We sell pool equipment to private owners through dealers, and want a robotic pool cleaner under our own label.
It is a corded machine that drives itself about the pool, brushes the surfaces and filters the water.

1. Volume: 20,000 a year. Factory cost: at most 190 euros, without the poolside supply and the cable.
2. It cleans the floor, walls and waterline of tiled and lined pools up to 3 m deep, and covers at least 10 m a minute on the floor.
3. It filters at least 17 cubic metres of water an hour, takes in both sand and whole leaves, and holds at least 2.5 litres of dirt. The owner empties it without turning it over.
4. It runs from our existing poolside supply: 27 V DC, 149 W (5.5 A) for good, 13 A for up to 5 seconds. Our floating cable is 23 m long and 9 mm across, with two cores of 1.5 mm² and a swivel. You may choose the connector at its end.
5. All electrics in the water are to IP68. A cleaning run lasts two hours, in chlorinated water up to 32 °C. Between runs the machine stands in the sun.
6. One person lifts it out of the pool. It weighs at most 10 kg dry, without the cable, and the water it holds runs out within 10 seconds.
7. It fits a shelf bay 550 mm long, 520 mm wide and 480 mm high, with any handle in any position.
8. No finger, a child's included, can reach the pump's moving parts, even with the filter taken out.
9. A dealer can change the cable and everything that wears against the pool with hand tools, without opening the sealed electrics.

The designer's answer:

**Holding on to a wall**

The wall decides the layout. On a wall, only moving water presses the machine against the tiles. I stand the pump upright in the middle, draw water in underneath and blow it out of the top. The alternative is a jet out of the back that also drives the machine and saves the drive motors. The same few newtons would then have to press and lift at once, so I reject it.

The flow is large and the head small, so the impeller is axial. Its blades rise 9 mm in a quarter turn, or 36 mm a turn. Between the 15 mm hub and the 74 mm tip there are 41 cm². At 2,800 rpm that is 25 m³/h without slip, and I estimate 19 with it. Through the 70 mm outlet, 5.3 kg/s at 1.37 m/s gives a thrust of 7 N.

The machine must therefore be nearly weightless in water. Four foam blocks between deck and shell should leave it about 7 N heavy. The jet alone would need a friction coefficient of 1 to hold that. The suction under the base has to supply the rest, and how much that is has yet to be worked out.

**Room for the dirt**

One filter would push the pump off the middle, and its jet would tip the machine on a wall. I use two baskets, one on each side of the pump, which lift out through the roof. Each holds about 1.6 litres. Their windows give 840 cm² of filter cloth, so 19 m³/h passes at 63 mm/s. A rubber flap over each mouth keeps the dirt in when the pump stops.

Each inlet is 26 x 115 mm, and its flange stands 15 mm above the floor, which suits leaves. A screw lowers it by up to 12 mm for sand. Between the inlets a bristle bar rocks on a crank.

Lids, hoods and deck seat on the shell within 0.1 mm, without gaskets. That saves parts and assembly time, and costs some leakage past the filter. Large mouldings vary by more, so the leak must be worked out, and gaskets added if sand gets by.

**Rollers that wipe instead of rolling**

Foam rollers, 88 mm across, clean the tiles. If they carried the machine they would only roll. Tyred wheels of the same size would match their speed and change nothing. A belt, however, travels at the speed of its bending line, 39.7 mm from the axle. At 52.5 rpm the track moves at 0.22 m/s and the roller's skin at 0.24 m/s, so the foam always wipes by a tenth. That settles the tracks.

Each flank has its own motor, and the machine steers by the difference in speed. Driving one wheel and letting the track turn the other would save gears. But the rated pull is 2.3 N m / 0.0397 m = 58 N a side, and the track would need real tension and a tensioner. I gear both wheels instead. The track is moulded 1% short and keeps itself taut with about 3 N.

At the waterline I allow 45 N: 7 N of weight, 25 N for the part that stands out of the water, and the rest for dirt and scrubbing. That is 0.9 N m a side. The gearmotor gives 1.6 N m at 85 rpm. Through 21:13, less the loss of four meshes, 2.3 N m reaches the wheels.

At the current limit the motor gives 3.1 N m, or 238 N at the pinion's 13 mm pitch radius. If one row takes it all, the 17-tooth idler sees 238 / (2 x 12 x 0.30) = 33 MPa, half of acetal's yield strength. At the rating, 17 MPa is under its fatigue limit of about 30. The motor's 8 mm shaft sees 253 N x 27 mm / 50 mm³ = 136 MPa at its bearing. Only the pinion is steel, because an acetal one would crush on the shaft's flat.

**One dry box for three motors**

Three sealed motors and a sealed board would need four housings and a set of glands between them. The cost aim rules that out. One glass-filled PBT case holds the pump motor and the board, and a cup at each end holds a gearmotor. There are three O-ring joints, three shafts, one cable socket and the motors' twelve screws, which seal under their heads. Each shaft runs in a 608 bearing behind two lip seals. Pilot and bearing seat are bored in one set-up, because a moulded seat would not hold the fit.

The O-ring cord is 3 mm in a 2.3 mm groove, a squeeze of 23%. At 3 m the water presses the lid on with 0.03 MPa x 112 cm² = 340 N. Every closed unit gets a leak test at 0.5 bar.

The cable's resistance is 46 m x 0.0175 / 1.5 = 0.54 ohm. The motors' ratings add up to 3.3 + 1.1 + 1.1 = 5.5 A, so 24 V of the 27 arrives, and I choose 24 V motors. At their limits they take 8.7 A, under the 10 A fuse and the supply's 13 A. The controller stops an overload within 5 seconds.

**Skin, handle and tools**

At 20,000 a year nearly every piece is moulded. The outer skin is ASA, which stands the sun. Chassis and frames are ABS, and the baskets are PP. Side frame, side cover, basket, lid and arm each need one mould, since the second copy is the first turned half round. The brush is driven from one flank, and a rubber plug shuts the unused crank bearing in the other.

The handle is a hollow blown bar, so it floats and swings freely toward the surface. Its hubs lock at three places 43 mm apart, which shifts the float's pull along the body. Lifted out full, the machine is 9 kg plus 14 litres, or 113 N a hub. On the slider's hollow journal that is 113 x 11.5 / 169 = 8 MPa. The water leaves through flapped windows in the side frames, 2,750 mm² in all.

**Order of work**

The brush goes into the chassis first, then the tested motor unit, the axles, floats and rollers. Side frames, gears, wheels and tracks follow, then the base. The cable is plugged in and clamped, so that a pull stops at the clamp. Shell, grille, side covers and baskets close the job. Inside the case the leads lie in loops, so the lid comes down 45 mm with the board still plugged in.

A track comes off after its side cover, two clips and two wheel caps. A roller lies behind the side frame, so shell, base, track, gears and frame must come off first. That is slow, but the case stays shut. The cable needs only baskets, side covers, shell and clamp off.

**Against the brief**

- Cost: not costed, which must be done against the 190 euros before release. The single case, the shared moulds and the gasket-free seats serve it.
- Floor speed: met, 13 m a minute against 10.
- Walls and waterline: not shown. Even at a friction coefficient of 1, the 45 N take 38 N of suction besides the jet. If the sum gives less, the pump or the gap under the base must change. This is the least certain point.
- Flow: to be tested, 19 m³/h estimated against 17, without the loss in the grille's rings, which is still to be calculated.
- Sand and leaves: to be tested.
- Dirt: met, about 3.2 litres for the 2.5 asked, emptied from above.
- Supply: met in normal driving, where 0.9 N m a side makes about 3.3 + 2 x 0.45 = 4.2 A of the 5.5 A. With all three motors at their ratings the full 149 W is used, and nothing is left for the board, so the controller must cap the drives lower.
- IP68 at 3 m: to be tested. Between its screws the lid may lift an estimated 0.14 mm of the 0.7 mm squeeze.
- Two hours at 32 °C: to be tested. The pump motor loses 79 - 64 = 15 W and sheds it mostly through the case's air. Cut-outs protect all three motors, but a trip ends the run, so their heating must be calculated first. The 304 springs pit in chlorinated water and must change to 316.
- Mass: met, 9 kg of the 10 kg.
- Draining: to be tested. 2 x 14 litres / (0.6 x 2,750 mm² x 2 m/s) = 8.5 s, without the flaps' drag. Past 10 s the windows must grow.
- Shelf: met, for 550 x 520 x 480 mm. It is 469 mm wide and 428 mm high with the handle up. It is 394 mm long over the rollers, and at most 493 mm with the handle down at one end of its slot.
- Fingers: met. The test finger for the smallest children is 5.6 mm thick, and no slot on the way to the blades is wider than 4.6 mm. From below, a grid guards them. Its inner ring runs down as a collar to 1 mm above the shaft's seals, because with a basket out a small child's fingertip could otherwise touch the shaft in a 9 mm gap. From above, the grille has four rings. A single ring would leave openings of 10.5 mm, which stop an adult's finger but let a child's reach the blades about 25 mm below. The four rings leave 24 cm² open instead of 28. That costs some flow and thrust, so the flow and wall tests must be run with them in place.
- Service: met with hand tools, slowly for the rollers and the brush, which both sit between the side frames.

design.py (build123d, millimetres) builds the pieces and their assembly, and ends with product, the parts list, where each made piece names the folder of its shop programs. Its other words: bodies: what moves as one, the first standing still; joins: how the copies of a body hold; joints: a tree, each at 0 in the pose drawn; loops: pins that close a linkage; couples: gears, screws, belts and cables; followers: pushed along until they touch; rolls: how it runs on the floor; springs: their two ends; cables: drawn only; order: each copy with the way it comes from, and how far; show: about six seconds of the product at work; along: threaded on before the wire is fixed; limbs: a latch, tab or flap that bends as part of its piece; yearly: how many are made in a year; spec: the ratings, loads, sizes and flows of such a product; drives: what moves each axis. Part 1 of 3:

FILE: design.py
"""Corded, tracked robotic pool cleaner. X is the way it travels, Y runs along the rollers, Z is up.
Pieces that come in pairs are drawn for +X or +Y; the other copy is turned half round about Z."""

import math
from bisect import bisect
from functools import cache
from itertools import accumulate

from build123d import *


DRAFT = 0.7
WALL = 3.0
SKIN = 2.5
COVE, SKIN_COVE, RIB_COVE = WALL / 2, 1.2, 0.8  # the radius of inside corners: between walls, between skins, and at a rib's root
SHUT_OFF = 3  # the lean of an edge along which the mould's halves shut on each other
PLAY = 0.3
SEAT = 0.1  # where two mouldings seat on each other round the suction chamber
PILOT = {2.9: 2.3, 3.5: 2.8, 4.2: 3.3}
CLEAR = {2.9: 3.3, 3.5: 3.9, 4.2: 4.6}

# Shell: the roof's arch (x, z) on the centre line and at ROOF_Y to each side
ROOF_MID = [(186, 70), (184, 95), (176, 126), (157, 169), (126, 211), (92, 240), (48, 259), (0, 265)]
ROOF_END = [(177, 70), (174, 95), (163, 126), (141, 167), (114, 204), (84, 230), (45, 248), (0, 253)]
ROOF_Y = 215
RIM_Z, BAND_Z, BAND_PROUD = 84, 95, 1.2
FLANK_Y, FLANK_LEAN = 202.5, 20.5
SHOULDER = [(120, 184), (195, 174), (270, 142)]
SHOULDER_BOW = 16
CORNER_R = 4
NICHE_Y, NICHE_X, NICHE_LEAN = 164, 66, 7
SLOT_PAD_Y, SLOT_PAD_X, SLOT_PAD_TOP = 181, 72, 194
SLOT_Z, SLOT_LENGTH, SLOT_WIDTH = 172, 122, 14
DISH_AT, DISH_R = (0, 150, 288), 45
EAR_AT, EAR_D = (76, 146), 44
CABLE_X, CABLE_Z, CABLE_HOLE, CABLE_D = 112, 138, 30, 9
GROMMET_LIP = 4  # how far its inner lip reaches behind the shell's wall
SHELL_SCREWS = [(95, 100), (-95, 100)]
SHELL_SEAT_Y, SHELL_BOSS_FLOOR = 199, 178
COVER_SCREWS = [(27, 91), (-27, 91)]
COVER_SEAT_Y = 210

# Lids and grille
LID_TOP, LID_FOOT, LID_HALF = (52, 49), (160, 147), (127, 155)
LID_SEAT = SKIN + 0.04  # the lid lies on its seat
HATCH = [(58, -127.5, 2), (141, -143, 4), (151, 0, "arc"), (141, 143, 4), (58, 127.5, 2)]
COAMING = [(40, 222), (72, 222), (126, 172), (126, 262), (40, 262)]  # the wall round a hatch, seen from the side
# The sunk bow on a lid: half its lower edge, one side, and half its upper edge, at the rim and at the bottom
BOW_RIM = [(147, 0), (144, 70), (137, 134)], [(137, 134), (118, 122), (99, 96), (85, 60)], [(85, 60), (103, 49), (121, 31), (129, 0)]
BOW_BED = [(142, 0), (139, 66), (132, 118)], [(132, 118), (118, 110), (104, 91), (96, 65)], [(96, 65), (110, 54), (126, 34), (134, 0)]
BOW_DEPTH = 4
FINGER_X, FINGER_HALF, FINGER_FLOOR = (106, 123), 37, 197
SKIRT, SKIRT_RIB_PITCH = (60.6, 124), 30
KEY_X, KEY_HALF = (86, 99), 18
LID_SCREWS = [(x, y) for x in (72, 114) for y in (-84, 84)]
GRILLE_SIZE, GRILLE_FLOOR, GRILLE_BORE, GRILLE_SCREW_Y, GRILLE_SPOKES = (43, 83), 251, 70, 67, 12
# The grille's middle disc and the inner radii of its rings leave slots of at most 4.6
GRILLE_HUB, GRILLE_RINGS, SPOKE_PROUD, SPOKE_DEPTH = 6.5, [11.1 + 6 * k for k in range(4)], 1.6, 2.6
WELL_FLOOR = GRILLE_FLOOR - SKIN_COVE  # the grille's rim, and the gate's stub under it, clear the well's floor

# Side covers: half the cushion's outline (x, z), and how far it has drawn in at each y
CUSHION = [(0, 130), (60, 125), (115, 111), (155, 94), (175, 77), (182.5, 54), (173, 31), (148, 21.5), (118, 25), (88, 34), (46, 44), (0, 47)]
CUSHION_RISE = [(204, 0), (209.2, 1.6), (213.5, 5.5), (216.5, 12.5), (217.6, 22)]
COVER_END, COVER_Y, COVER_PLATE_Y = 184, 200, 203
COVER_TOP, COVER_WING, COVER_FOOT = 132, (178, 86), 20
COVER_NOTCH = (46, 35, 33)
DISC_AT, DISC_D, DISC_Y = (147, 54), 54, 218.8
STRUT_X, STRUT_Z = 51, 23

# Handle: the arm's rows (z, half width, inner y, seam y, outer y)
HUB_D, HUB_Y, HUB_FLOOR = 33.5, (184, 229), 204
ARM_ROWS = [(180, 12, 205, 215, 220), (212, 14, 206, 218, 224), (245, 16, 206, 220, 227), (283, 17, 202, 220, 228),
            (320, 19, 195, 216, 224), (350, 20, 187, 210, 218), (387, 21, 177, 201, 209)]
ARM_SCREW_Z = 342
FLOAT_Z, FLOAT_SIZE, FLOAT_Y = 403, (69, 43), (124, 198)
GRIP_ROWS = [(0, 15, 375, 411), (60, 16, 374, 411), (120, 18, 370, 413), (186, 18, 362, 414)]
GRIP_END = [(183.6, 360), (166.6, 422)]
GRIP_RIBS, GRIP_PITCH = 11, 11
BAR_WALL, BAR_NECK = 2.2, 22
SPIGOT_SIZE, SPIGOT_Y = (57, 31), 211
CAP_Y, CAP_NOTCH_Z = 222, 379.5
SOCKET_MOUTH = FLOAT_Y[1] + PLAY
ARM_RIB_X, ARM_RIB_TOP = 3.4, 310
ARM_PAD_HALF, ARM_PAD_Z, BOND = 11, (367.5, 380.5), 0.15
SHOE_SIZE, PIVOT_D, PIVOT_END, SHANK = (36, 13.8), 13.6, 214.5, 9.2
HANDLE_SWING = 103  # each way, until the arms lie on the shell's flanks
LOCK_TRAVEL, LOCK_STEP = 5.5, (SLOT_LENGTH - SHOE_SIZE[0]) / 2
BUTTON_TIP = 234.5
COLLAR_Y = (HUB_FLOOR + SKIN + PLAY, HUB_FLOOR + SKIN + PLAY + 1.6)

# Running gear
AXLE_X, AXLE_Z, AXLE_D = 153, 41, 7.94  # the axle is 5/16 in bar
ROLLER_D, ROLLER_Y, TUBE_D = 88, (8, 145.4), 51
# Heights count from a datum that lies LIFT above the floor
LIFT = ROLLER_D / 2 - AXLE_Z
# On the wheels, the lugs end 0.3 short of the rollers' radius: the wet foam gives so far under 2 N, and the tracks carry the rest
TRACK_Y, TRACK_R, TRACK_T, LUG_H, LUGS = (172, 195), 38, 3.0, 2.7, 62
# The track is drawn as moulded, with a smaller radius inside: stretched over the wheels, it keeps itself taut
TRACK_FREE_R = TRACK_R - 1.1
WHEEL_FLANGE_Y, WHEEL_END, WHEEL_RIBS, WHEEL_BORE = 165.5, 195.5, 30, 2 * TRACK_R - 8.6
WHEEL_CAP_D, WHEEL_FLANGE_D, WHEEL_WAIST = 83, 79.6, 160.5
TRACK_GUIDE_Y = TRACK_Y[0] - 0.5
# On the line about which the belt bends, its teeth, once stretched, and the wheels' ribs have the same pitch, 8.3
PITCH_R = TRACK_FREE_R + TRACK_T / 2
TRACK_TEETH, TRACK_TOOTH, TRACK_TEETH_END = 104, (3.6, 2.2, 1.6), 186
JOURNAL_D, DRIVE_HEX, DRIVE_Y = 16, 13, (126, 140)
BUSH_D, BUSH_KEY = 21, (3, 1.2)
TUBE_RIBS, STRETCH = 8, 0.4
FLOOD_D, FLOOD_R, FLOOD_HOLES = 9, 16.8, 6
SUPPORT_HALF, SUPPORT_SCREWS = 5, (146, 165)

# Gear train: module 2, 20 degrees
MODULE, BACKLASH, GEAR_Y = 2, 0.35, (152.5, 164.5)
TEETH = {"pinion": 13, "gear": 26, "idler": 17, "wheel": 21, "crank": 13}
MOTOR_Z, FIRST_GEAR_RISE, LAST_GEAR_RISE = 79, 13, 7.5
STUB_SLOT = (9.2, 8.3)
STUB_D, STUB_TIP, CRANK_JOURNAL, CRANK_THROW, CRANK_PIN, CRANK_BORE = 12, 8, 16, 3.5, 8, 15
GEAR_PLATE_Y, ANCHOR_AT = (GEAR_Y[1] + 0.4, GEAR_Y[1] + 0.4 + WALL), (66, 111.5)
GUARD_HALF, GUARD_Z, GUARD_END = 37, (33.2, 36.4), 182

# Chassis and base
BASE_Z, FLOOR_Z, FRAME_Z = 12, 15, 18
BASE_HALF, BASE_TAB = (97, 150), (32, 160)
BASE_SCREWS = [(90, 10), (-90, -10)]
HOOK_HALF, HOOK_Y, HOOK_Z, HOOK_BARB = 9, (154.5, 156.1), (29, 32.6), 1.5
HOOK_SLOT_Y = 151
CORNER_SCREW = (106.2, 141.5)
DECK_Z = 87.5
CHASSIS_WALL = [(101, FRAME_Z), (103, 48), (110, 66), (122, 80), (138, DECK_Z)]
TUNNEL_HALF, TUNNEL_TOP, TUNNEL_END, TUNNEL_MOUTH = 21, 36, 131.7, (12.4, 31)
DOOR_RIBS, DOOR_RIB_TOP = (-80, 0, 80), 120
FRAME_Y = (146, 149)
INLET_X, INLET_Y, INLET_TOP, INLET_SCREW, INLET_TRAVEL = (63, 89), (-123, -8), 30, (44, -65), 18
SOCKET_TOP = 35
BRUSH_Z, BRUSH_HALF, BRISTLE_HALF, BRISTLE_PITCH, BRUSH_FAN, STRIP_X = 25, 132, 114, 3.8, 10, 6.8
BRUSH_SLOT = (14, 121)
BRUSH_SCREWS = [(-8, 26), (8, 26)]
DRAIN_X, DRAIN_HALF, DRAIN_Z, DRAIN_T = 30, 12.2, (20.5, 51), 1.5
DRAIN_HOLES = [(-7, 55.5), (7, 55.5)]
DRAIN_SCREWS = [(s * DRAIN_X + x, z) for s in (-1, 1) for x, z in DRAIN_HOLES]
POCKET_HALF, POCKET_TOP = 76, 199
TRIM_SIDE, TRIM_HALF, TRIM_Y, TRIM_PEGS = [(135, 0), (174, 0), (165.5, 34), (157, 49), (136, 49)], 62, 74, [(150, -40), (150, 40)]
CLAMP_SCREWS, CLAMP_BITE = [(50, 140), (50, 160)], 1.2

# Motor unit
CASE_Z, CASE_HALF, PORT_Y = (43, 130), (43, 61), 73
PORT_Z, PORT_SIZE, PORT_R = 85, (70, 68), 20
CUP_SCREWS = [(35, 119), (-35, 119), (37.5, 54), (-37.5, 54)]
CUP_END, CUP_FLANGE = 130, 4.4
FRAME_SCREWS = [(21, 99), (-21, 99)]
SIDE_SCREWS = [(x, y) for x in (-52, 52) for y in (-42, 0, 42)]
END_SCREWS, END_LUG = [(x, y) for x in (-28, 28) for y in (-69, 69)], (7.2, 6.1)
CASE_SCREWS = SIDE_SCREWS + END_SCREWS
CUP_SPIGOT, CUP_SKIRT = 4, 2
TOWER_D, TOWER_TOP, CHIMNEY_TOP, SHROUD_SCREW_Y = 83, 193, 172, 52
LEAD_Z, LEAD_Y, PLUG_LENGTH = 150, 68, 42
NOSE_D, NOSE_LENGTH, END_WALL, MOTOR_PILOT = 27.4, 20, 4, (25, 2)
# Bored: 25 H7 for the motor's pilot and 22 H7 for a bearing 608 in one set-up, 22 H8 to ISO 6194 for two lip seals
PILOT_SEAT, BEARING_SEAT, BEARING_SPAN, SEAL_SPAN = 25.01, 22.01, (-2, 5), (6.6, 18.6)
SEAL_CORD, GROOVE, GROOVE_COVE = 3, (4, 2.3), 0.5
MOTOR_COVE = 1  # all the room that the gearmotor's face leaves in its cup
GEARMOTOR_PCD, PUMP_PCD = 35, 40
GEARMOTOR_SCREWS, PUMP_SCREWS = ([(u * pcd / 8 ** 0.5, v * pcd / 8 ** 0.5) for u in (-1, 1) for v in (-1, 1)] for pcd in (GEARMOTOR_PCD, PUMP_PCD))
DUCT_D, DUCT_Z = 76, (222, WELL_FLOOR - WALL - SEAT)
GRID_RINGS, GRID_SPOKES, GRID_BAR = [8.2 + 6 * k for k in range(5)], 6, (1.4, 2.8)
IMPELLER_D, IMPELLER_Z, BLADES, BLADE_SWEEP, BLADE_RISE = 74, (224, 242), 3, 90, 9
BLADE_SECTION = (0.8, 2.2, 2.8, 2.4, 0.8)  # a blade's thickness from its trailing to its leading edge
BOARD_SIZE, BOARD_CORNER, BOARD_Z, BOARD_T = (74, 108), 4, 49, 1.6
BOARD_SCREWS = [(x, y) for x in (-32, 32) for y in (-49, 49)]
# Sockets: centre, poles, pitch, depth of the body; their rows of pins run along X
SOCKETS = {"supply": ((-24, 32), 2, 3.96, 8.5), "pump": ((-24, -32), 2, 3.96, 8.5), "left": ((20, 33), 6, 2.5, 5.8), "right": ((20, -33), 6, 2.5, 5.8)}

# Baskets
BASKET_WALL = 2.0
BASKET_X, BASKET_HALF, BASKET_Z = (59, 97), 126, 38
FLOOR_T, COLLAR_FOOT = 2.2, INLET_TOP + 0.8
BASKET_ROOF, BASKET_MOUTH = [(61, 227), (134, 166)], (98.3, 160 + 2 * SEAT)
DOOR_HINGE, DOOR_KNEE, DOOR_TOP = (93, BASKET_Z + 2.6), (95, 80), (131, 160)
BASKET_GRIP = (80, 186)
PANE_PITCH, PANE_WIDTH, PANE_COLUMNS = 40, 34, 6
BACK_PANES = [(62, 107), (116, 161), (170, 215)]
DOOR_PANES = [(83, 116), (122, 154)]
BACK_FRAME_HALF, BACK_FRAME_Z, BACK_FRAME_T, BACK_RIB = 121.5, (BASKET_Z + 3, 220), 1.6, 17
MOUTH_X, MOUTH_Y = (69, 87), (-119, -9)
FLAP_STUDS, FLAP_T, FLAP_LIFT = [(64.4, y) for y in (-109, -64, -19)], 1.5, 65
STUD_D, STUD_HEAD = 2.96, (4.8, 0.7)
LATCH_PIVOT, LATCH_HOOK, LATCH_SPRING_X, LATCH_SPRING_Z = (68, 229), (55.6, 247), 93, (212, 232)
LATCH_TURN, CRADLE_Y, CLOTH = 12, 9.6, 0.8
BULKHEAD_X, CATCH_HALF, CATCH_T, CATCH_BITE, CATCH_TURN = (99.6, 102), 11.5, 2, 2.4, 5.6


# ---------------------------------------------------------------- sketches and features

AXES = {"x": Vector(1, 0, 0), "y": Vector(0, 1, 0), "z": Vector(0, 0, 1)}
HALF_TURN = Rot(0, 0, 180)
ALONG_Y = Rot(-90, 0, 0)
CUT = Mode.SUBTRACT


def slope(degrees):
    return math.tan(math.radians(degrees))


def polar(radius, degrees, centre=(0, 0)):
    return centre[0] + radius * math.cos(math.radians(degrees)), centre[1] + radius * math.sin(math.radians(degrees))


def plane(axis, at):
    """The sketch plane square to an axis: its coordinates are (y, z), (x, z) or (x, y)."""
    return {"x": Plane.YZ.offset(at), "y": Plane.XZ.offset(-at), "z": Plane.XY.offset(at)}[axis]


def oblong(u0, u1, v0, v1, r=0):
    with BuildSketch() as sketch:
        with Locations(((u0 + u1) / 2, (v0 + v1) / 2)):
            RectangleRounded(abs(u1 - u0), abs(v1 - v0), r) if r else Rectangle(abs(u1 - u0), abs(v1 - v0))
    return sketch.sketch


def stadium(length, width, at=(0, 0)):
    with BuildSketch() as sketch:
        with Locations(at):
            SlotOverall(length, width)
    return sketch.sketch


def discs(d, spots=((0, 0),)):
    with BuildSketch() as sketch:
        with Locations(*spots):
            Circle(d / 2)
    return sketch.sketch


def outline(points):
    """A closed outline: (u, v) is a corner, (u, v, r) a rounded one, (u, v, "arc") a point on an arc between its neighbours."""
    corners = [k for k, p in enumerate(points) if p[-1] != "arc"]
    with BuildSketch() as sketch:
        with BuildLine():
            for k, nxt in zip(corners, corners[1:] + corners[:1]):
                via = points[(k + 1) % len(points)]
                ThreePointArc(points[k][:2], via[:2], points[nxt][:2]) if via[-1] == "arc" else Line(points[k][:2], points[nxt][:2])
        make_face()
        for u, v, r in (points[k] for k in corners if len(points[k]) == 3):
            fillet(sketch.vertices().sort_by_distance((u, v, 0))[0], r)
    return sketch.sketch


def both_sides(points):
    """Half an outline, from u = 0 round to u = 0, and its mirror image."""
    return points + [(-p[0], *p[1:]) for p in points[::-1] if p[0]]


def prisms(sketch, axis, a, b, lean=DRAFT):
    """A sketch extruded from a to b along an axis; it narrows toward b by the draft."""
    way, solids = AXES[axis] * (b - a), []
    for face in (plane(axis, a) * sketch).faces():
        solid = Solid.extrude(face, way)
        if lean:
            sides = [f for f in solid.faces() if abs(f.normal_at().dot(AXES[axis])) < 0.5]
            solid = solid.draft(sides, Plane(AXES[axis] * a, z_dir=way), lean)
        solids.append(solid)
    return solids


def prism(sketch, axis, a, b, lean=DRAFT):
    return prisms(sketch, axis, a, b, lean)[0]


def pad(sketch, axis, a, b, lean=DRAFT, mode=Mode.ADD):
    add(prisms(sketch, axis, a, b, lean), mode=mode)


def pocket(sketch, axis, a, b, lean=DRAFT):
    pad(sketch, axis, a, b, lean, CUT)


def holes(d, spots, axis, a, b):
    pad(discs(d, spots), axis, a, b, 0, CUT)


def pilots(screw, spots, axis, a, b):
    """Cored holes for thread-forming screws; they narrow from a to b."""
    pocket(discs(PILOT[screw] + 0.1, spots), axis, a, b, 0.55)


def pins(d, spots, axis, a, b, lead=0.6):
    """Round pins from a to b, with draft and a lead-in."""
    knee = b - math.copysign(lead, b - a)
    pad(discs(d, spots), axis, a, knee, 0.6)
    pad(discs(d - 2 * abs(knee - a) * slope(0.6), spots), axis, knee, b, 45)


def lead_ins(d, spots, axis, mouth, depth):
    """Chamfers at the mouths of holes; depth has the sign of the way in."""
    pocket(discs(d + 2 * abs(depth), spots), axis, mouth, mouth + 1.2 * depth, 45)


def round_corners(builder, radius, where=lambda at: True):
    """Rounds the sharp inside corners whose middles lie where asked."""
    sides = {}
    for face in builder.faces():
        for edge in face.edges():
            if where(at := edge.position_at(0.5)):
                sides.setdefault(edge, []).append((face.normal_at(at), edge.tangent_at(0.5)))
    fillet([edge for edge, ((normal, way), *other) in sides.items() if other and normal.cross(way).dot(other[0][0]) > 0.3], radius)


def hexagon(across, at=(0, 0)):
    return outline([polar(across / math.sqrt(3), 60 * k, at) for k in range(6)])


def keep(solid):
    add(solid, mode=Mode.INTERSECT)


def slab(axis, a, b):
    return prism(oblong(-500, 500, -500, 500), axis, a, b, 0)


def turned(profile):
    """A profile of (radius, z) revolved about Z."""
    return Solid.revolve((Plane.XZ * outline(profile)).face(), 360, Axis.Z)


def paired(solid):
    return [solid, solid.rotate(Axis.Z, 180)]


# ---------------------------------------------------------------- sculpted bodies


def section(x, y0, y1, z0, z1, n, mid, lean, side):
    """The outline across X at x: y0 to y1 wide at height mid, z0 to z1 high; n is its fullness. side keeps one half."""
    y, half, edges = (y0 + y1) / 2, (y1 - y0) / 2, []
    for high in (z1 - mid, z0 - mid):
        inward = min(lean * abs(high), 0.6 * half)
        turns = [k * math.pi / 400 for k in range(401)]
        rise = [abs(math.sin(t)) ** (2 / n) if 0 < k < 400 else 0 for k, t in enumerate(turns)]
        fine = [Vector(x, y + (half - inward * r) * math.copysign(abs(math.cos(t)) ** (2 / n), math.cos(t)), mid + high * r) for t, r in zip(turns, rise)]
        run = [0, *accumulate((b - a).length for a, b in zip(fine, fine[1:]))]
        spots = [(bisect(run, s := run[-1] * k / 16) - 1, s) for k in range(1, 16)]
        points = [fine[0], *(fine[i] + (fine[i + 1] - fine[i]) * ((s - run[i]) / (run[i + 1] - run[i])) for i, s in spots), fine[-1]]
        ways = [Vector(0, -inward, way * high).normalized() * (run[-1] / 16) for way in (1, -1)]
        edges.append(Edge.make_spline(points, ways, parameters=list(range(17)), scale=False))
    return Wire([edges[side < 0], Edge.make_line((x, y0, mid), (x, y1, mid))] if side else edges)


def even(rows, count):
    """Rows at even steps, on curves that pass through the given ones and never overshoot them."""
    steps = [math.hypot(b[0] - a[0], max(abs(v - u) for u, v in zip(a[1:5], b[1:5]))) for a, b in zip(rows, rows[1:])]
    rates = [[(v - u) / h for u, v in zip(a, b)] for a, b, h in zip(rows, rows[1:], steps)]
    slopes = [rates[0], *([2 * p * q / (p + q) if p * q > 0 else 0 for p, q in zip(a, b)] for a, b in zip(rates, rates[1:])), rates[-1]]
    out = []
    for i in range(count):
        s, k = i * sum(steps) / (count - 1), 0
        while k < len(steps) - 1 and s > steps[k]:
            s, k = s - steps[k], k + 1
        t, h = s / steps[k], steps[k]
        out.append([(1 + 2 * t) * (1 - t) ** 2 * a + t * (1 - t) ** 2 * h * p + t * t * (3 - 2 * t) * b + t * t * (t - 1) * h * q
                    for a, b, p, q in zip(rows[k], rows[k + 1], slopes[k], slopes[k + 1])])
    return out


def lofted(rows, at, side=0, count=12):
    """A smooth solid through rows (x, y0, y1, z0, z1, n, mid), laid on the plane at."""
    return Solid.make_loft([at * section(*row, slope(3), side) for row in even(rows, count)])


@cache
def arches():
    """Points and outward normals along the roof's two arches."""
    curves = [Edge.make_spline([(x, 0, z) for x, z in half + [(-x, z) for x, z in half[-2::-1]]]) for half in (ROOF_MID, ROOF_END)]
    return [[(c.position_at(k / 200), c.tangent_at(k / 200).cross(Vector(0, -1, 0))) for k in range(201)] for c in curves]


def roof_point(k, y, inset=0):
    (p, n), (q, m), share = arches()[0][k], arches()[1][k], (y / ROOF_Y) ** 2
    return p + (q - p) * share + Vector(0, y, 0) - (n + (m - n) * share) * inset


def roof_z(x, y, inset=0):
    line = [roof_point(k, y, inset) for k in range(101)]
    a, b = next((a, b) for a, b in zip(line, line[1:]) if b.X <= abs(x) + 1e-6)
    return a.Z + (b.Z - a.Z) * (abs(x) - a.X) / (b.X - a.X)


@cache
def roof(inset):
    """All that lies under the roof."""
    wires = []
    for y in (-ROOF_Y, 0, ROOF_Y):
        points = [roof_point(k, y, inset) for k in range(0, 201, 10)]
        wires.append(Wire([Edge.make_spline(points, parameters=list(range(21))), Edge.make_line(points[-1], points[0])]))
    return Solid.make_loft(wires)


def flank_y(z, inset=0):
    return FLANK_Y - (z - RIM_Z) * slope(FLANK_LEAN) - inset / math.cos(math.radians(FLANK_LEAN))


def between_flanks(inset):
    return prism(outline([(flank_y(60, inset), 60), (flank_y(280, inset), 280), (-flank_y(280, inset), 280), (-flank_y(60, inset), 60)]), "x", -210, 210, 0)


def slot_pad(inset):
    """The raised seat of the handle's slot."""
    cheeks = outline(both_sides([(SLOT_PAD_X + 3 - inset, 125), (SLOT_PAD_X - inset, SLOT_PAD_TOP - inset, 16 - inset)]))
    with BuildPart() as seat:
        pad(oblong(-90, 90, 150, SLOT_PAD_Y + 1 - inset), "z", 122, 200, 1.2)
        keep(prism(cheeks, "y", 155, 190, 0))
        if inset >= WALL:
            fillet([e for e in seat.faces().sort_by(Axis.Y)[-1].edges() if e.center().Z > 130], COVE + WALL - inset)
    return seat.solid()


def ear(spot, inset):
    with BuildPart() as body:
        pad(discs(EAR_D - 2 * inset, [spot]), "z", 180, 270, 1)
        keep(roof(inset - 0.8))
        if inset >= WALL:
            fillet(body.faces().sort_by(Axis.Z)[-1].edges(), COVE + WALL - inset)
    return body.solid()


@cache
def hull(inset):
    """The shell's outer body, or with an inset the room inside it."""
    with BuildPart() as shoulders:
        for z, y in SHOULDER:
            with BuildSketch(plane("z", z)):
                end = y - inset * 1.05 - SHOULDER_BOW
                add(outline([(200, end), (0, y - inset * 1.05, "arc"), (-200, end), (-200, -end), (0, inset * 1.05 - y, "arc"), (200, -end)]))
        loft()
        # A niche in each flank
        niche = outline(both_sides([(NICHE_X + inset / 2, NICHE_Y - inset, 50), (NICHE_X + 50 + inset / 2, NICHE_Y + 30 - inset), (NICHE_X + 60, NICHE_Y + 70)]))
        add(paired(prism(niche, "z", 232, 110, NICHE_LEAN)), mode=CUT)
        add(between_flanks(inset))
    with BuildPart() as body:
        add(roof(inset))
        keep(shoulders.part)
        keep(slab("z", RIM_Z - 2 * inset, 300))
        corners = [e for e in body.edges() if abs(e.center().Y) > 100 and e.center().Z > RIM_Z and abs(e.center().Z - roof_z(min(abs(e.center().X), 170), e.center().Y, inset)) < 12]
        if inset >= WALL:
            fillet(corners, COVE + WALL - inset)
        if not inset:
            fillet(corners, CORNER_R)
            add(roof(-BAND_PROUD) & between_flanks(CORNER_R) & slab("z", RIM_Z, BAND_Z))
        add(paired(slot_pad(inset)))
        # Four ears and two dishes along the roof's edges
        add([ear((u * EAR_AT[0], v * EAR_AT[1]), inset) for u in (1, -1) for v in (1, -1)])
        add(paired(Solid.make_sphere(DISH_R + inset).rotate(Axis.X, 90).rotate(Axis.Y, -90).translate(DISH_AT)), mode=CUT)
        if inset >= WALL:
            fillet(body.faces().filter_by(GeomType.SPHERE).edges(), COVE + WALL - inset)
    return body.part


def lid_plan(grow):
    """The lid seen from above, as a prism that widens upward."""
    (top, top_end), (foot, foot_end), (narrow, wide) = LID_TOP, LID_FOOT, LID_HALF
    return prism(outline([(top - grow, 0, "arc"), (top_end - grow, -narrow - grow * 0.8, 6 + grow), (foot_end + grow * 0.8, -wide - grow * 1.2, 8 + grow), (foot + grow, 0, "arc"),
                          (foot_end + grow * 0.8, wide + grow * 1.2, 8 + grow), (top_end - grow, narrow + grow * 0.8, 6 + grow)]), "z", 270, 140, 0.6)


def oval(grow, lean=0.3):
    """The grille seen from above, as a prism that widens upward."""
    a, b = (s + grow for s in GRILLE_SIZE)
    return Solid.make_loft([Wire([Edge.make_ellipse(b + more, a + more, Plane((0, 0, z), x_dir=(0, 1, 0), z_dir=(0, 0, 1)))]) for z, more in ((240, -lean), (270, lean))])


def well(grow, floor, radius):
    """The grille's well, or with grow the wall round it."""
    with BuildPart() as body:
        add(oval(grow) & slab("z", floor, 280))
        fillet(body.edges().group_by(Axis.Z)[0], radius)
    return body.part


def on_roof(x, y, inset):
    """The point that lies so far square under the roof's point at x, y."""
    line = [(roof_point(k, y), roof_point(k, y, inset)) for k in range(101)]
    (a, p), (b, q) = next((a, b) for a, b in zip(line, line[1:]) if b[0].X <= x)
    return p + (q - p) * ((x - a.X) / (b.X - a.X))


@cache
def under_lid(inset):
    """All that lies under the lid's face, with its sunk bow."""
    square = (on_roof(118, 0, 0) - on_roof(118, 0, 1)).normalized()
    wires = []
    for (low, side, high), depth, level in ((BOW_RIM, -0.6, 25), (BOW_RIM, -0.6, None), (BOW_BED, BOW_DEPTH + 0.6, None), (BOW_BED, BOW_DEPTH + 0.6, -30)):
        other = lambda run: [(x, -y) for x, y in run[::-1]]
        edges = []
        for run in (other(low)[:-1] + low, side, high + other(high)[1:], other(side)):
            points = [on_roof(x, y, inset + depth) for x, y in run]
            if level:
                points = [p + square * (level - (p - on_roof(118, 0, 0)).dot(square)) for p in points]
            edges.append(Edge.make_spline(points, parameters=list(range(len(points)))))
        wires.append(Wire(edges))
    return roof(inset) - (Solid.make_loft(wires, ruled=True) - roof(inset + BOW_DEPTH))


# ---------------------------------------------------------------- shell and covers

LOCK_NOTCHES = (-LOCK_STEP, 0, LOCK_STEP)
LOCK_FACE = SLOT_PAD_Y - WALL


def coaming():
    """The wall that hangs round the back and ends of a hatch; the latch's hook passes through its notch."""
    (back, half, _), (front, wide, _) = HATCH[-1], HATCH[-2]
    plan = lambda grow, reach: outline([(back - grow, -half - grow * 0.83, 2 + grow), (reach, -wide - grow - (reach - front) * (wide - half) / (front - back)),
                                        (reach, wide + grow + (reach - front) * (wide - half) / (front - back)), (back - grow, half + grow * 0.83, 2 + grow)])
    with BuildPart() as wall:
        pad(plan(4.4, front), "z", 262, 160, 0.55)
        pocket(plan(2.2, front + 10), "z", 160, 263, 0.55)
        keep(prism(outline(COAMING), "y", -160, 160, 0))
        keep(roof(WALL - 1))
        pocket(oblong(45, 65, -10, 10), "z", 215, 263)
    return wall.part


def make_shell():
    with BuildPart() as shell:
        add(hull(0))
        add(hull(WALL), mode=CUT)
        # Seats for the two lids, with the hatches that the baskets drop through
        add(paired(((lid_plan(PLAY + 2.6) & roof(1)) - roof(LID_SEAT + WALL)).solid()))
        add([half for wall in coaming().solids() for half in paired(wall)])
        add(paired((lid_plan(0.6) - roof(LID_SEAT)).solid()), mode=CUT)
        add(paired(prism(outline(HATCH), "z", 255, 150, 0.55)), mode=CUT)
        # Well for the grille, with the pump's outlet
        add(well(PLAY + 2.6, WELL_FLOOR - WALL, SKIN_COVE + 2.5) & roof(1))
        round_corners(shell, COVE, lambda at: at.Z > WELL_FLOOR and math.hypot(at.X / (GRILLE_SIZE[0] + 4), at.Y / (GRILLE_SIZE[1] + 4)) < 1)
        add(well(0.4, WELL_FLOOR, SKIN_COVE), mode=CUT)
        screws = [(0, GRILLE_SCREW_Y), (0, -GRILLE_SCREW_Y)]
        pad(discs(12, screws), "z", WELL_FLOOR, GRILLE_FLOOR, 45)
        pad(discs(8, screws), "z", WELL_FLOOR - 1, GRILLE_FLOOR - 13)
        pilots(3.5, screws, "z", GRILLE_FLOOR, GRILLE_FLOOR - 13)
        holes(DUCT_D, [(0, 0)], "z", WELL_FLOOR + 1, WELL_FLOOR - 4)
        for s in (1, -1):
            # Ribs inside, between which the handle's locks catch
            for x in (n + d for n in LOCK_NOTCHES for d in (-4.6, 4.6)):
                pad(oblong(x - 1.2, x + 1.2, s * (LOCK_FACE - 5), s * (LOCK_FACE + 1)), "z", SLOT_PAD_TOP - 2, SLOT_Z + 11)
            pocket(stadium(SLOT_LENGTH + 0.2, SLOT_WIDTH + 0.2, (0, SLOT_Z)), "y", s * 186, s * (LOCK_FACE - 1))
            # Seats for the screws into the side frames, bosses for the side covers
            add([b - hull(WALL / 2) for b in prisms(discs(11, SHELL_SCREWS), "y", s * 190, s * SHELL_SEAT_Y)])
            holes(CLEAR[4.2], SHELL_SCREWS, "y", s * 205, s * 188)
            add([b - hull(WALL / 2) for b in prisms(discs(7.4, COVER_SCREWS), "y", s * 194, s * COVER_SEAT_Y)])
            pilots(2.9, COVER_SCREWS, "y", s * COVER_SEAT_Y, s * 194)
        pocket(discs(CABLE_HOLE + 0.4, [(CABLE_X, CABLE_Z)]), "y", 195, 165)
    return shell.part


def make_grille():
    screws = [(0, GRILLE_SCREW_Y), (0, -GRILLE_SCREW_Y)]
    with BuildPart() as grille:
        add(oval(0.1, -0.3) & roof(-1) & slab("z", GRILLE_FLOOR, 280))
        add(oval(-2.2, -0.3) & roof(1.5), mode=CUT)
        add([p & roof(0.2) for p in prisms(discs(GRILLE_BORE + 4.5), "z", 268, GRILLE_FLOOR + 0.4) + prisms(discs(21, screws), "z", 268, GRILLE_FLOOR)])
        round_corners(grille, SKIN_COVE)
        pocket(discs(GRILLE_BORE), "z", GRILLE_FLOOR, 268)
        pocket(discs(16.5, screws), "z", 268, GRILLE_FLOOR + SKIN)
        round_corners(grille, SKIN_COVE, lambda at: abs(at.Z - GRILLE_FLOOR - SKIN) < 0.01)
        holes(CLEAR[3.5], screws, "z", 255, 249)
        with BuildPart(mode=Mode.PRIVATE) as spokes:
            with BuildSketch(plane("z", GRILLE_FLOOR)):
                for r in GRILLE_RINGS[::-1]:
                    Circle(r + GRID_BAR[0])
                    Circle(r, mode=CUT)
                Circle(GRILLE_HUB)
                with PolarLocations(GRILLE_BORE / 4 + 0.5, GRILLE_SPOKES):
                    Rectangle(GRILLE_BORE / 2, 2)
            extrude(amount=20)
            keep(roof(-SPOKE_PROUD))
            add(roof(SPOKE_DEPTH - SPOKE_PROUD), mode=CUT)
        add(spokes.part)
    return grille.part


def basket_roof_z(x, inset=0):
    (x0, z0), (x1, z1) = BASKET_ROOF
    fall = (z0 - z1) / (x1 - x0)
    return z0 - (x - x0) * fall - inset * math.hypot(1, fall)


def under_basket_roof(inset):
    return prism(outline([(40, 0), (160, 0), (160, basket_roof_z(160, inset)), (40, basket_roof_z(40, inset))]), "y", -170, 170, 0)


def lid_seat_z(x, y):
    """Where a boss of the lid meets its post on the basket."""
    return round(basket_roof_z(x) + 11)


def finger_recess(grow):
    near, far = FINGER_X
    return outline([(near - grow, 0, "arc"), (near + 3.5, -FINGER_HALF - 4 - 3 * grow, 3 + grow), (far + grow, 0, "arc"), (near + 3.5, FINGER_HALF + 4 + 3 * grow, 3 + grow)])


def make_lid():
    (key0, key1), (px, pz), (back, end) = KEY_X, LATCH_PIVOT, SKIRT
    within, front = under_lid(SKIN / 2), BASKET_ROOF[1][0] - 1
    with BuildPart() as skirt:
        # Skirt along the basket's back, and cheeks over its ends
        pad(oblong(back, front, -end, end, 3), "z", 262, 160, 0.55)
        pocket(oblong(back + 2.1, front + 10, 2.2 - end, end - 2.2, 3), "z", 160, 262, 0.55)
        add(under_basket_roof(-PLAY), mode=CUT)
        keep(within)
    with BuildPart() as ribs:
        for y in (s * (k + 0.5) * SKIRT_RIB_PITCH for s in (1, -1) for k in range(4)):
            pad(oblong(back - 1, back + 1, y - 1, y + 1), "z", 262, 220)
        add(under_basket_roof(-PLAY), mode=CUT)
        for y in (-CRADLE_Y, CRADLE_Y):
            pad(oblong(62, px + 5, y - 1.3, y + 1.3), "z", 262, pz + 2.15)
        keep(within)
    with BuildPart() as lid:
        add(lid_plan(0) & under_lid(0))
        add(under_lid(SKIN), mode=CUT)
        add(prism(finger_recess(2.2), "z", 245, FINGER_FLOOR - 2) & within)
        round_corners(lid, SKIN_COVE, lambda at: FINGER_X[0] - 3 < at.X < FINGER_X[1] + 2.4 and abs(at.Y) < FINGER_HALF + 12)
        add(skirt.part)
        round_corners(lid, RIB_COVE, lambda at: at.X < back + 0.5 or end - 1 < abs(at.Y) < end + 0.5 and at.X < front)
        round_corners(lid, RIB_COVE, lambda at: back + 1 < at.X < back + 5 and abs(at.Y) < end - 1)
        for x, y in LID_SCREWS:
            with BuildPart():
                pad(discs(7.4, [(x, y)]), "z", roof_z(x, y) + 6, lid_seat_z(x, y))
                pilots(2.9, [(x, y)], "z", lid_seat_z(x, y), roof_z(x + 1.2, y, 2))
                keep(within)
            round_corners(lid, RIB_COVE, lambda at: 3 < math.dist((at.X, at.Y), (x, y)) < 4)
        add(prism(oblong(55, 66, -9.2, 9.2), "z", 199, 263) & under_lid(SKIN), mode=CUT)
        add(ribs.part)
        pocket(finger_recess(0), "z", 245, FINGER_FLOOR)
        round_corners(lid, 1, lambda at: abs(at.Z - FINGER_FLOOR) < 0.01)
        pocket(oblong(key0 - 0.35, key1 + 1.2, -KEY_HALF - 0.35, KEY_HALF + 0.35, 5.8), "z", 222, 255)
    return lid.part


@cache
def cushion(inset):
    """The arched swelling of a side cover."""
    edge = Edge.make_spline([(x, 0, z) for x, z in both_sides(CUSHION)], periodic=True)
    spots = [(edge.position_at(k / 48), edge.tangent_at(k / 48).cross(Vector(0, -1, 0))) for k in range(48)]
    wires = []
    for y, drawn_in in CUSHION_RISE:
        flat = min(drawn_in / 10, 1)
        level, drawn_in = y - inset * (flat if drawn_in else 1), drawn_in + inset * math.sqrt(1 - 0.9 * flat)
        wires.append(Wire([Edge.make_spline([p + inward * drawn_in + Vector(0, level, 0) for p, inward in spots], periodic=True, parameters=list(range(49)))]))
    return Solid.make_loft(wires)


def cover_outline(inset):
    (wing_x, wing_z), (low, high, top), (disc_x, disc_z) = COVER_WING, COVER_NOTCH, DISC_AT
    return outline(both_sides([(0, COVER_TOP - inset, "arc"), (wing_x + 2 - inset * 1.6, wing_z - 1, 1.5), (wing_x - inset, wing_z - 6), (COVER_END + 0.5 - inset, disc_z, "arc"),
                               (disc_x, COVER_FOOT - 1 + inset), (low + inset / 2, COVER_FOOT - 1 + inset, 3), (high + inset / 2, top + inset, 5)]))


def behind_cover():
    """All that lies behind a side cover's rim: the upper part lies against the shell's flank, the lower clears the wheels, and a leaning step joins them."""
    step = RIM_Z - 0.6
    foot = step - (flank_y(step, -0.4) - COVER_Y) * slope(SHUT_OFF + 2)
    return prism(outline([(100, -50), (COVER_Y, -50), (COVER_Y, foot), (flank_y(step, -0.4), step), (flank_y(280, -0.4), 280), (100, 280)]), "x", -250, 250, 0)


def make_side_cover():
    face_y, ends = COVER_PLATE_Y + SKIN, [DISC_AT, (-DISC_AT[0], DISC_AT[1])]
    with BuildPart() as cover:
        pad(cover_outline(0), "y", 180, face_y, 1)
        fillet(cover.edges().group_by(Axis.Y)[-1], 1.2)
        add(cushion(0))
        pad(discs(DISC_D, ends), "y", COVER_PLATE_Y + 3, DISC_Y, 3)
        fillet(cover.edges().group_by(Axis.Y)[-1], 0.6)
        pocket(cover_outline(SKIN), "y", 179, COVER_PLATE_Y, 1)
        round_corners(cover, SKIN_COVE, lambda at: abs(at.Y - COVER_PLATE_Y) < 0.01 and at.Z < 40)
        add(cushion(SKIN), mode=CUT)
        pocket(discs(DISC_D - 2 * SKIN, ends), "y", COVER_PLATE_Y + 3, DISC_Y - SKIN, 3)
        add(behind_cover(), mode=CUT)
        add([p & cushion(SKIN / 2) for p in prisms(discs(11, COVER_SCREWS), "y", 220, COVER_SEAT_Y)])
        pocket(discs(6.8, COVER_SCREWS), "y", 222, COVER_SEAT_Y + 2)
        holes(CLEAR[2.9], COVER_SCREWS, "y", 205, 215)
        # Two struts reach through the track's loop into the side frame
        for x in (-STRUT_X, STRUT_X):
            pad(oblong(x - 4, x + 4, STRUT_Z - 2.6, STRUT_Z + 1.4), "y", COVER_PLATE_Y + 1, FRAME_Y[0], 0.6)
    return cover.part


# ---------------------------------------------------------------- handle

ALONG_BAR = Plane((0, 0, 0), x_dir=(0, 1, 0), z_dir=(1, 0, 0))
ALONG_ARM = Plane((0, 0, 0), x_dir=(0, 0, 1), z_dir=(0, 1, 0))


def float_section(inset, size=FLOAT_SIZE):
    return oblong(inset - size[0] / 2, size[0] / 2 - inset, FLOAT_Z - size[1] / 2 + inset, FLOAT_Z + size[1] / 2 - inset, size[1] / 2 - 2 - inset)


@cache
def bar_body(inset):
    """The blown bar: a grip between two floats, each with a spigot. The neck at +Y stays open until its arm is cemented on.
    Inside, the wall runs round each step at its own thickness."""
    rows = [(y, z0 + inset, z1 - inset, inset - half, half - inset, 2.8, 0) for y, half, z0, z1 in GRIP_ROWS]
    with BuildPart() as end:
        pad(float_section(inset), "y", FLOAT_Y[0] + inset, FLOAT_Y[1] - inset, 0)
        fillet(end.edges().group_by(Axis.Y)[0], 14 - inset)
        fillet(end.edges().group_by(Axis.Y)[-1], 2.6 - inset)
        pad(float_section(inset, SPIGOT_SIZE), "y", FLOAT_Y[1] - 5, SPIGOT_Y - inset, 0)
        if inset:
            fillet(end.edges(Select.NEW), inset)
        fillet(end.edges().group_by(Axis.Y)[-1], 3 - inset)
    with BuildPart() as bar:
        add(lofted([(-y, *rest) for y, *rest in rows[:0:-1]] + rows, ALONG_BAR, 0, 13))
        ends = [(y - inset * 1.04, z) for y, z in GRIP_END]
        keep(prism(outline(both_sides(ends)), "x", -30, 30, 0))
        fillet([e for e in bar.edges() if abs(e.center().Y) > FLOAT_Y[0]], 3.5 - inset)
        # Grip and floats meet without a blend
        add(paired(end.part))
        if inset:
            fillet(bar.edges(Select.NEW), inset)
        for k in range(GRIP_RIBS):
            y = (k - (GRIP_RIBS - 1) / 2) * GRIP_PITCH
            pad(discs(14 + 2 * inset * 0.6, [(y, GRIP_ROWS[0][2] - 5.4 - (y / 58) ** 2 + inset * 0.4)]), "x", -20, 20, 0, CUT)
        pad(discs(BAR_NECK - 2 * inset, [(0, FLOAT_Z)]), "y", SPIGOT_Y - 5, SPIGOT_Y + 2 + inset, 0)
        if inset:
            fillet(bar.edges(Select.NEW), inset)
    return bar.part


def make_handle_bar():
    with BuildPart() as bar:
        add(bar_body(0))
        add(bar_body(BAR_WALL), mode=CUT)
    return bar.part


@cache
def arm_body(side, inset=0, past=0):
    """The arm inside (-1) or outside (1) of its seam; past lets a room reach beyond the seam."""
    rows = [(z, inset - half, half - inset, y0 + inset, y1 - inset, 4 if side < 0 else 3, seam - side * past) for z, half, y0, seam, y1 in ARM_ROWS]
    return lofted(rows, ALONG_ARM, side, 10)


def arm_row(z):
    """Half width, inner y, seam y and outer y at a height."""
    return min(even(ARM_ROWS, 200), key=lambda row: abs(row[0] - z))[1:]


def arm_seam():
    """Points (y, z) along the seam between arm and cover."""
    edge = arm_body(-1).edges().filter_by(lambda e: e.length > 100).sort_by(Axis.X)[-1]
    return sorted(((p.Y, p.Z) for p in (edge.position_at(k / 24) for k in range(25))), key=lambda p: p[1])


def hub_body():
    r, seam = HUB_D / 2, ARM_ROWS[0][3]
    return Pos(0, 0, SLOT_Z) * ALONG_Y * turned([(0, HUB_Y[0]), (r - 0.4, HUB_Y[0], 2), (r, seam), (r - 0.25, HUB_Y[1], 1.2), (0, HUB_Y[1])])


def socket_size(grow):
    return [s + 2 * grow for s in SPIGOT_SIZE]

def make_arm():
    hub, screw = [(0, SLOT_Z)], [(0, ARM_SCREW_Z)]
    _, inner, seam, _ = arm_row(ARM_SCREW_Z)
    under = FLOAT_Z - FLOAT_SIZE[1] / 2 - PLAY
    with BuildPart() as arm:
        add(arm_body(-1))
        pocket(oblong(-40, 40, under - BOND, 400), "y", 170, SOCKET_MOUTH)
        add(arm_body(-1, SKIN, 1) & prism(oblong(-30, 30, SLOT_Z + HUB_D / 2 + 0.5, under - 2.5), "y", 230, 175), mode=CUT)
        round_corners(arm, SKIN_COVE, lambda at: at.Z < 200)
        add(hub_body())
        # Socket for the bar's spigot
        pad(float_section(0, socket_size(2.6)), "y", SOCKET_MOUTH, SPIGOT_Y + 5)
        pocket(float_section(0, socket_size(0.3)), "y", FLOAT_Y[1] - 1, SPIGOT_Y + 2.5, 0.6)
        round_corners(arm, SKIN_COVE, lambda at: abs(at.Y - SPIGOT_Y - 2.5) < 0.01)
        # Ribs tie the socket to the arm
        ribs = Sketch() + [oblong(x - 1.4, x + 1.4, under - 26, under + 4.8) for x in (-13, -7.8, -2.6, 2.6, 7.8, 13)]
        behind = (arm_body(-1, SKIN / 2, 1) & slab("z", 300, under - 1.5)) + slab("y", SOCKET_MOUTH + 0.5, 230)
        add([rib & behind for rib in prisms(ribs, "y", 175, SOCKET_MOUTH + 7.5, 0.55)])
        round_corners(arm, RIB_COVE, lambda at: under - 26 < at.Z < under - 2 and at.Y < SOCKET_MOUTH - 2)
        # A flat pad meets the grip's end
        layer = [(y + BOND, z) for y, z in GRIP_END] + [(y + SKIN, z) for y, z in GRIP_END[::-1]]
        add(prism(oblong(-ARM_PAD_HALF, ARM_PAD_HALF, *ARM_PAD_Z, 4), "y", 190, 170) & prism(outline(layer), "x", -20, 20, 0))
        # Two ribs run up from the hub and reach into the cover
        rows = [row for row in even(ARM_ROWS, 16) if row[0] < ARM_RIB_TOP]
        foot = SLOT_Z + HUB_D / 2 - 1.8
        side = [(rows[0][2] + 1.5, foot)] + [(y0 + 1.3, z) for z, _, y0, _, _ in rows[1:]] + [(y1 - 2.8, z) for z, _, _, _, y1 in rows[-3:0:-1]] + [(rows[0][4] - 2.2, foot)]
        add([rib & prism(outline(side), "x", -10, 10, 0) for rib in prisms(Sketch() + [oblong(x - 1.4, x + 1.4, 180, 320) for x in (-ARM_RIB_X, ARM_RIB_X)], "y", 195, 230, 0.55)])
        round_corners(arm, RIB_COVE, lambda at: 200 < at.Z < 300)
        # Hub: room for the button outside, a bore for the slider's journal inside
        pocket(discs(28.2, hub), "y", HUB_Y[1] + 1, HUB_FLOOR + SKIN)
        round_corners(arm, SKIN_COVE, lambda at: abs(at.Y - HUB_FLOOR - SKIN) < 0.01 and math.hypot(at.X, at.Z - SLOT_Z) < 15)
        pocket(discs(PIVOT_D + 0.4, hub), "y", HUB_Y[0], HUB_FLOOR + SKIN, 0.6)
        lead_ins(PIVOT_D + 0.4, hub, "y", HUB_Y[0], 0.6)
        webs = [oblong(-1.1, 1.1, SLOT_Z - 20, SLOT_Z + 20), oblong(-20, 20, SLOT_Z - 1.1, SLOT_Z + 1.1)]
        pocket(discs(27.6, hub) - discs(19.4, hub) - webs, "y", HUB_Y[0] - 1, HUB_FLOOR, 0.6)
        round_corners(arm, SKIN_COVE, lambda at: at.Y < HUB_FLOOR + 0.01 and math.hypot(at.X, at.Z - SLOT_Z) < 15)
        # Sunk seat for the cover's screw
        add(prism(discs(11, screw), "y", inner - 3, seam - 12) & arm_body(-1, SKIN / 2, 1))
        round_corners(arm, SKIN_COVE, lambda at: math.hypot(at.X, at.Z - ARM_SCREW_Z) < 7)
        pocket(discs(6.8, screw), "y", inner - 5, seam - 14.5)
        holes(CLEAR[2.9], screw, "y", inner, seam)
    return arm.part


def cap_notch():
    """Where the arm enters the cap of its cover."""
    floor = ARM_ROWS[-1][3] + 2.2
    return (prism(oblong(-30, 30, CAP_NOTCH_Z, 392), "y", 190, floor) & prism(oblong(-22.4, 22.4, 370, 400), "y", 190, floor, SHUT_OFF)).solid()


def make_arm_cover():
    screw = [(0, ARM_SCREW_Z)]
    _, _, seam, outer = arm_row(ARM_SCREW_Z)
    with BuildPart() as cap:
        pad(float_section(0), "y", SOCKET_MOUTH, CAP_Y, 1.5)
        fillet(cap.edges().group_by(Axis.Y)[-1], 7)
    with BuildPart() as room:
        pad(float_section(SKIN - 0.2), "y", FLOAT_Y[1] - 1, CAP_Y - SKIN, 0.7)
        fillet(room.edges().group_by(Axis.Y)[-1], 4.5)
    with BuildPart() as cover:
        add(arm_body(1, 0, -0.15))
        add(cap.part)
        add(arm_body(1, 2.2, 1) & prism(oblong(-30, 30, SLOT_Z + HUB_D / 2 - 6, 390), "y", 190, 235), mode=CUT)
        add(room.part, mode=CUT)
        add(cap_notch(), mode=CUT)
        pocket(discs(HUB_D + 1.2, [(0, SLOT_Z)]), "y", 205, 235)
        add(prism(discs(7, screw), "y", outer + 3, seam - 12) & (arm_body(1, 1.1, 1) + slab("y", 190, seam + 2)))
        pilots(2.9, screw, "y", seam - 12, outer - 2.5)
    return cover.part


def make_slider():
    """Its shoe rides in the shell's slot, its flange keeps it there, and the handle swings on its journal."""
    with BuildPart() as slider:
        pad(oblong(-21, 21, SLOT_Z - 10.5, SLOT_Z + 10.2, 4), "y", LOCK_FACE - 0.4, LOCK_FACE - 2.9, 0)
        pad(stadium(*SHOE_SIZE, (0, SLOT_Z)), "y", LOCK_FACE - 0.4, HUB_Y[0], 0.55)
        pins(PIVOT_D, [(0, SLOT_Z)], "y", HUB_Y[0], PIVOT_END, 0.4)
        pocket(hexagon(SHANK + 0.5, (0, SLOT_Z)), "y", LOCK_FACE - 3, PIVOT_END, 0.6)
        for s in (1, -1):
            pocket(oblong(s * 8, s * 14.8, SLOT_Z - 3.6, SLOT_Z + 3.6, 2.4), "y", LOCK_FACE - 3, HUB_Y[0] - SKIN, 0.55)
    return slider.part


def make_hub_collar():
    # Pressed onto the slider's journal as far as its lip, it keeps the hub on and seats the lock's spring
    (y0, y1), fit = COLLAR_Y, lambda y: PIVOT_D / 2 - 0.048 - (y - HUB_Y[0]) * slope(0.6)
    with BuildPart() as collar:
        add(turned([(fit(y0) + 0.4, y0), (13.2, y0), (13.2, y1), (8.8, y1), (8.6, PIVOT_END + 1.6), (4.5, PIVOT_END + 1.6), (4.5, PIVOT_END), (fit(PIVOT_END), PIVOT_END), (fit(y0 + 0.4), y0 + 0.4)]))
    return collar.part


LOCK_JOINT = COLLAR_Y[1] + LOCK_TRAVEL


def make_lock_dog():
    # Pushed inward by the hub button, its finger leaves the shell's ribs
    back = LOCK_FACE - 5.4
    with BuildPart() as dog:
        pad(outline(both_sides([(7, SLOT_Z - 7, 3), (7, SLOT_Z + 9.5, 2), (3, SLOT_Z + 10), (3, SLOT_Z + 15.5)])), "y", back + SKIN, back, 0)
        pad(hexagon(SHANK, (0, SLOT_Z)), "y", back + SKIN, LOCK_JOINT, 0.6)
        pad(oblong(-3, 3, SLOT_Z + 12, SLOT_Z + 15.5), "y", back + SKIN, LOCK_FACE - 0.8, 0)
        pocket(discs(6.8, [(0, SLOT_Z)]), "y", back - 1, LOCK_JOINT - SKIN, 0.6)
        holes(CLEAR[2.9], [(0, SLOT_Z)], "y", LOCK_JOINT - 4, LOCK_JOINT + 1)
    return dog.part


def make_hub_button():
    top, r = BUTTON_TIP, 13.5
    with BuildPart() as button:
        add(turned([(0, top), (7.5, top - 1.3, "arc"), (r - 0.2, top - 4.6), (r, LOCK_JOINT), (r - 1.8, LOCK_JOINT), (r - 2, top - 6.5), (3.6, top - 6.5), (3.3, LOCK_JOINT), (0, LOCK_JOINT)]))
        pocket(discs(16) - discs(7.2), "z", top - 6.5, top - 3.8, 0)
        pilots(2.9, [(0, 0)], "z", LOCK_JOINT, top - 2)
    return button.part


# ---------------------------------------------------------------- gear train


def centres(a, b):
    return MODULE * (TEETH[a] + TEETH[b]) / 2


def bearing_to(a, b):
    return math.degrees(math.atan2(b[1] - a[1], b[0] - a[0]))


PINION_AT = (0, MOTOR_Z)
CRANK_AT = (0, MOTOR_Z - centres("pinion", "crank"))
FIRST_AT = polar(centres("pinion", "gear"), FIRST_GEAR_RISE, PINION_AT)
LAST_AT = polar(centres("gear", "wheel"), 180 - LAST_GEAR_RISE, (AXLE_X, AXLE_Z))
IDLER_AT = polar(centres("gear", "idler"), bearing_to(FIRST_AT, LAST_AT) - math.degrees(math.acos(math.dist(FIRST_AT, LAST_AT) / 2 / centres("gear", "idler"))), FIRST_AT)
STUBS = [(s * x, z) for s in (1, -1) for x, z in (FIRST_AT, IDLER_AT, LAST_AT)]
ANCHORS = [(s * ANCHOR_AT[0], ANCHOR_AT[1]) for s in (1, -1)]


def tooth_outline(teeth, thinner, z):
    """Involute teeth, the first on +X; thinner takes the draft off all round."""
    pitch = MODULE * teeth / 2
    base, tip, root = pitch * math.cos(math.radians(20)), pitch + 0.9 * MODULE - thinner, pitch - 1.25 * MODULE - thinner
    involute = lambda r: math.degrees(math.tan(a := math.acos(min(base / r, 1))) - a)
    half = lambda r: 90 / teeth + involute(pitch) - involute(r) - math.degrees((BACKLASH / 2 + thinner * max(r / base, 1)) / r)
    start = max(base, root + 0.6)
    radii = root, start, tip
    spot = lambda r, angle: Vector(*polar(r, angle), z)
    edges = []
    for k in range(teeth):
        mid = k * 360 / teeth
        rising, falling = ([spot(r, mid + s * half(r)) for r in radii] for s in (-1, 1))
        edges += [Edge.make_line(*rising[:2]), Edge.make_three_point_arc(rising[1], spot((r := (start + tip) / 2), mid - half(r)), rising[-1]),
                  Edge.make_line(rising[-1], falling[-1]), Edge.make_three_point_arc(falling[-1], spot(r, mid + half(r)), falling[1]), Edge.make_line(falling[1], falling[0]),
                  Edge.make_line(falling[0], spot(root, mid + 360 / teeth - half(root)))]
    return Wire(edges)


@cache
def toothed(teeth, a, b):
    """A toothed blank from z = a to b, which narrows toward b."""
    return Solid.make_loft([tooth_outline(teeth, 0, a), tooth_outline(teeth, abs(b - a) * slope(0.6), b)], ruled=True)


def spur_gear(teeth, spokes):
    """Rim, web and hub; it runs on a stub axle of the side frame."""
    (y0, y1), rim = GEAR_Y, MODULE * (teeth / 2 - 1.25) - 2.8
    with BuildPart() as gear:
        add(toothed(teeth, y0, y1))
        with BuildSketch() as cells:
            Circle(rim)
            Circle(STUB_D / 2 + 2.6, mode=CUT)
            for k in range(spokes // 2):
                Rectangle(2 * rim, 2, rotation=k * 360 / spokes, mode=CUT)
        pocket(cells.sketch, "z", y1, y0 + WALL)
        pocket(discs(STUB_D + 0.4), "z", y0, y1, 0.6)
        lead_ins(STUB_D + 0.4, [(0, 0)], "z", y0, 0.6)
    return gear.part


def make_spur_gear():
    return spur_gear(TEETH["gear"], 4)


def make_idler_gear():
    return spur_gear(TEETH["idler"], 0)


def flatted(d, flat):
    return discs(d) & oblong(-d, flat, -d, d)


def make_pinion():
    """Sintered; a screw holds it against the end of the motor's flat."""
    with BuildPart() as pinion:
        with BuildSketch(plane("z", GEAR_Y[0])):
            add(Face(tooth_outline(TEETH["pinion"], 0, 0)))
            add(flatted(8.08, 3.04), mode=CUT)
        extrude(amount=GEAR_Y[1] - GEAR_Y[0])
    return pinion.part


def make_crank_gear():
    """Its journal runs in the side frame, and its pin rocks the centre brush."""
    y0, y1 = GEAR_Y
    inner = BRUSH_HALF + WALL + 0.8
    with BuildPart() as crank:
        add(toothed(TEETH["crank"], y0, y1))
        pad(discs(CRANK_JOURNAL), "z", y0, inner, 0.6)
        pins(CRANK_PIN, [(CRANK_THROW, 0)], "z", inner, BRUSH_HALF - 0.5, 0.5)
        pocket(discs(CRANK_BORE), "z", y1, y0 + WALL)
        pocket(discs(10), "z", y0 + WALL, inner + WALL)
        pocket(discs(2.4, [(CRANK_THROW, 0)]), "z", inner + WALL, BRUSH_HALF + 2, 0.6)
    return crank.part


def make_gear_plate():
    """Carries the outer ends of the stub axles and of the crank gear, and ties them to the side frame's hood. Its flange guards the gears from below."""
    (y0, y1), (low, high), (last_x, last_z), (anchor_x, anchor_z) = GEAR_PLATE_Y, GUARD_Z, LAST_AT, ANCHOR_AT
    with BuildPart() as plate:
        with BuildSketch() as truss:
            add(outline(both_sides([(GUARD_HALF + 1, low - 0.3), (60, 46, 10), (last_x + 6.2, last_z - 7, 5.5), (last_x + 6.2, last_z + 3.5, 6), (anchor_x + 5.6, anchor_z + 6, 6),
                                    (anchor_x - 5, anchor_z + 6, 6), (FIRST_AT[0] - 7, FIRST_AT[1] + 4, 8), (14, 65, 6)])))
            for s in (1, -1):
                add(outline([(s * x, z, 3) for x, z in ((71, 62), (96, 56), (71, 97))]), mode=CUT)
                add(outline([(s * x, z, 3) for x, z in ((17, 43), (38, 43), (54, 56), (38, 80), (17, 52))]), mode=CUT)
                add(outline([(s * x, z, 2) for x, z in ((47, 86), (61, 66), (61, 100))]), mode=CUT)
            # The slots point at the crank's pin: they keep it centred and hold each axle sideways, however unlike plate and frame shrink
            for at in STUBS + ANCHORS:
                with Locations(at):
                    SlotOverall(*STUB_SLOT, rotation=bearing_to(CRANK_AT, at), mode=CUT)
        pad(truss.sketch, "y", y0, y1, 0)
        add(prism(oblong(-GUARD_HALF, GUARD_HALF, low, high), "y", y1, GUARD_END + 1, 0.6) & prism(oblong(-GUARD_HALF - 0.2, GUARD_HALF + 0.2, 130, GUARD_END, 9), "z", 30, 40, 0))
        pins(CRANK_BORE - 0.4, [CRANK_AT], "y", y0, y0 - 6)
        pocket(discs(CRANK_BORE - 5.4, [CRANK_AT]), "y", y0 - 6, y0)
        round_corners(plate, SKIN_COVE, lambda at: abs(at.Z - high) < 0.01 or math.dist((at.X, at.Z), CRANK_AT) < 6)
    return plate.part
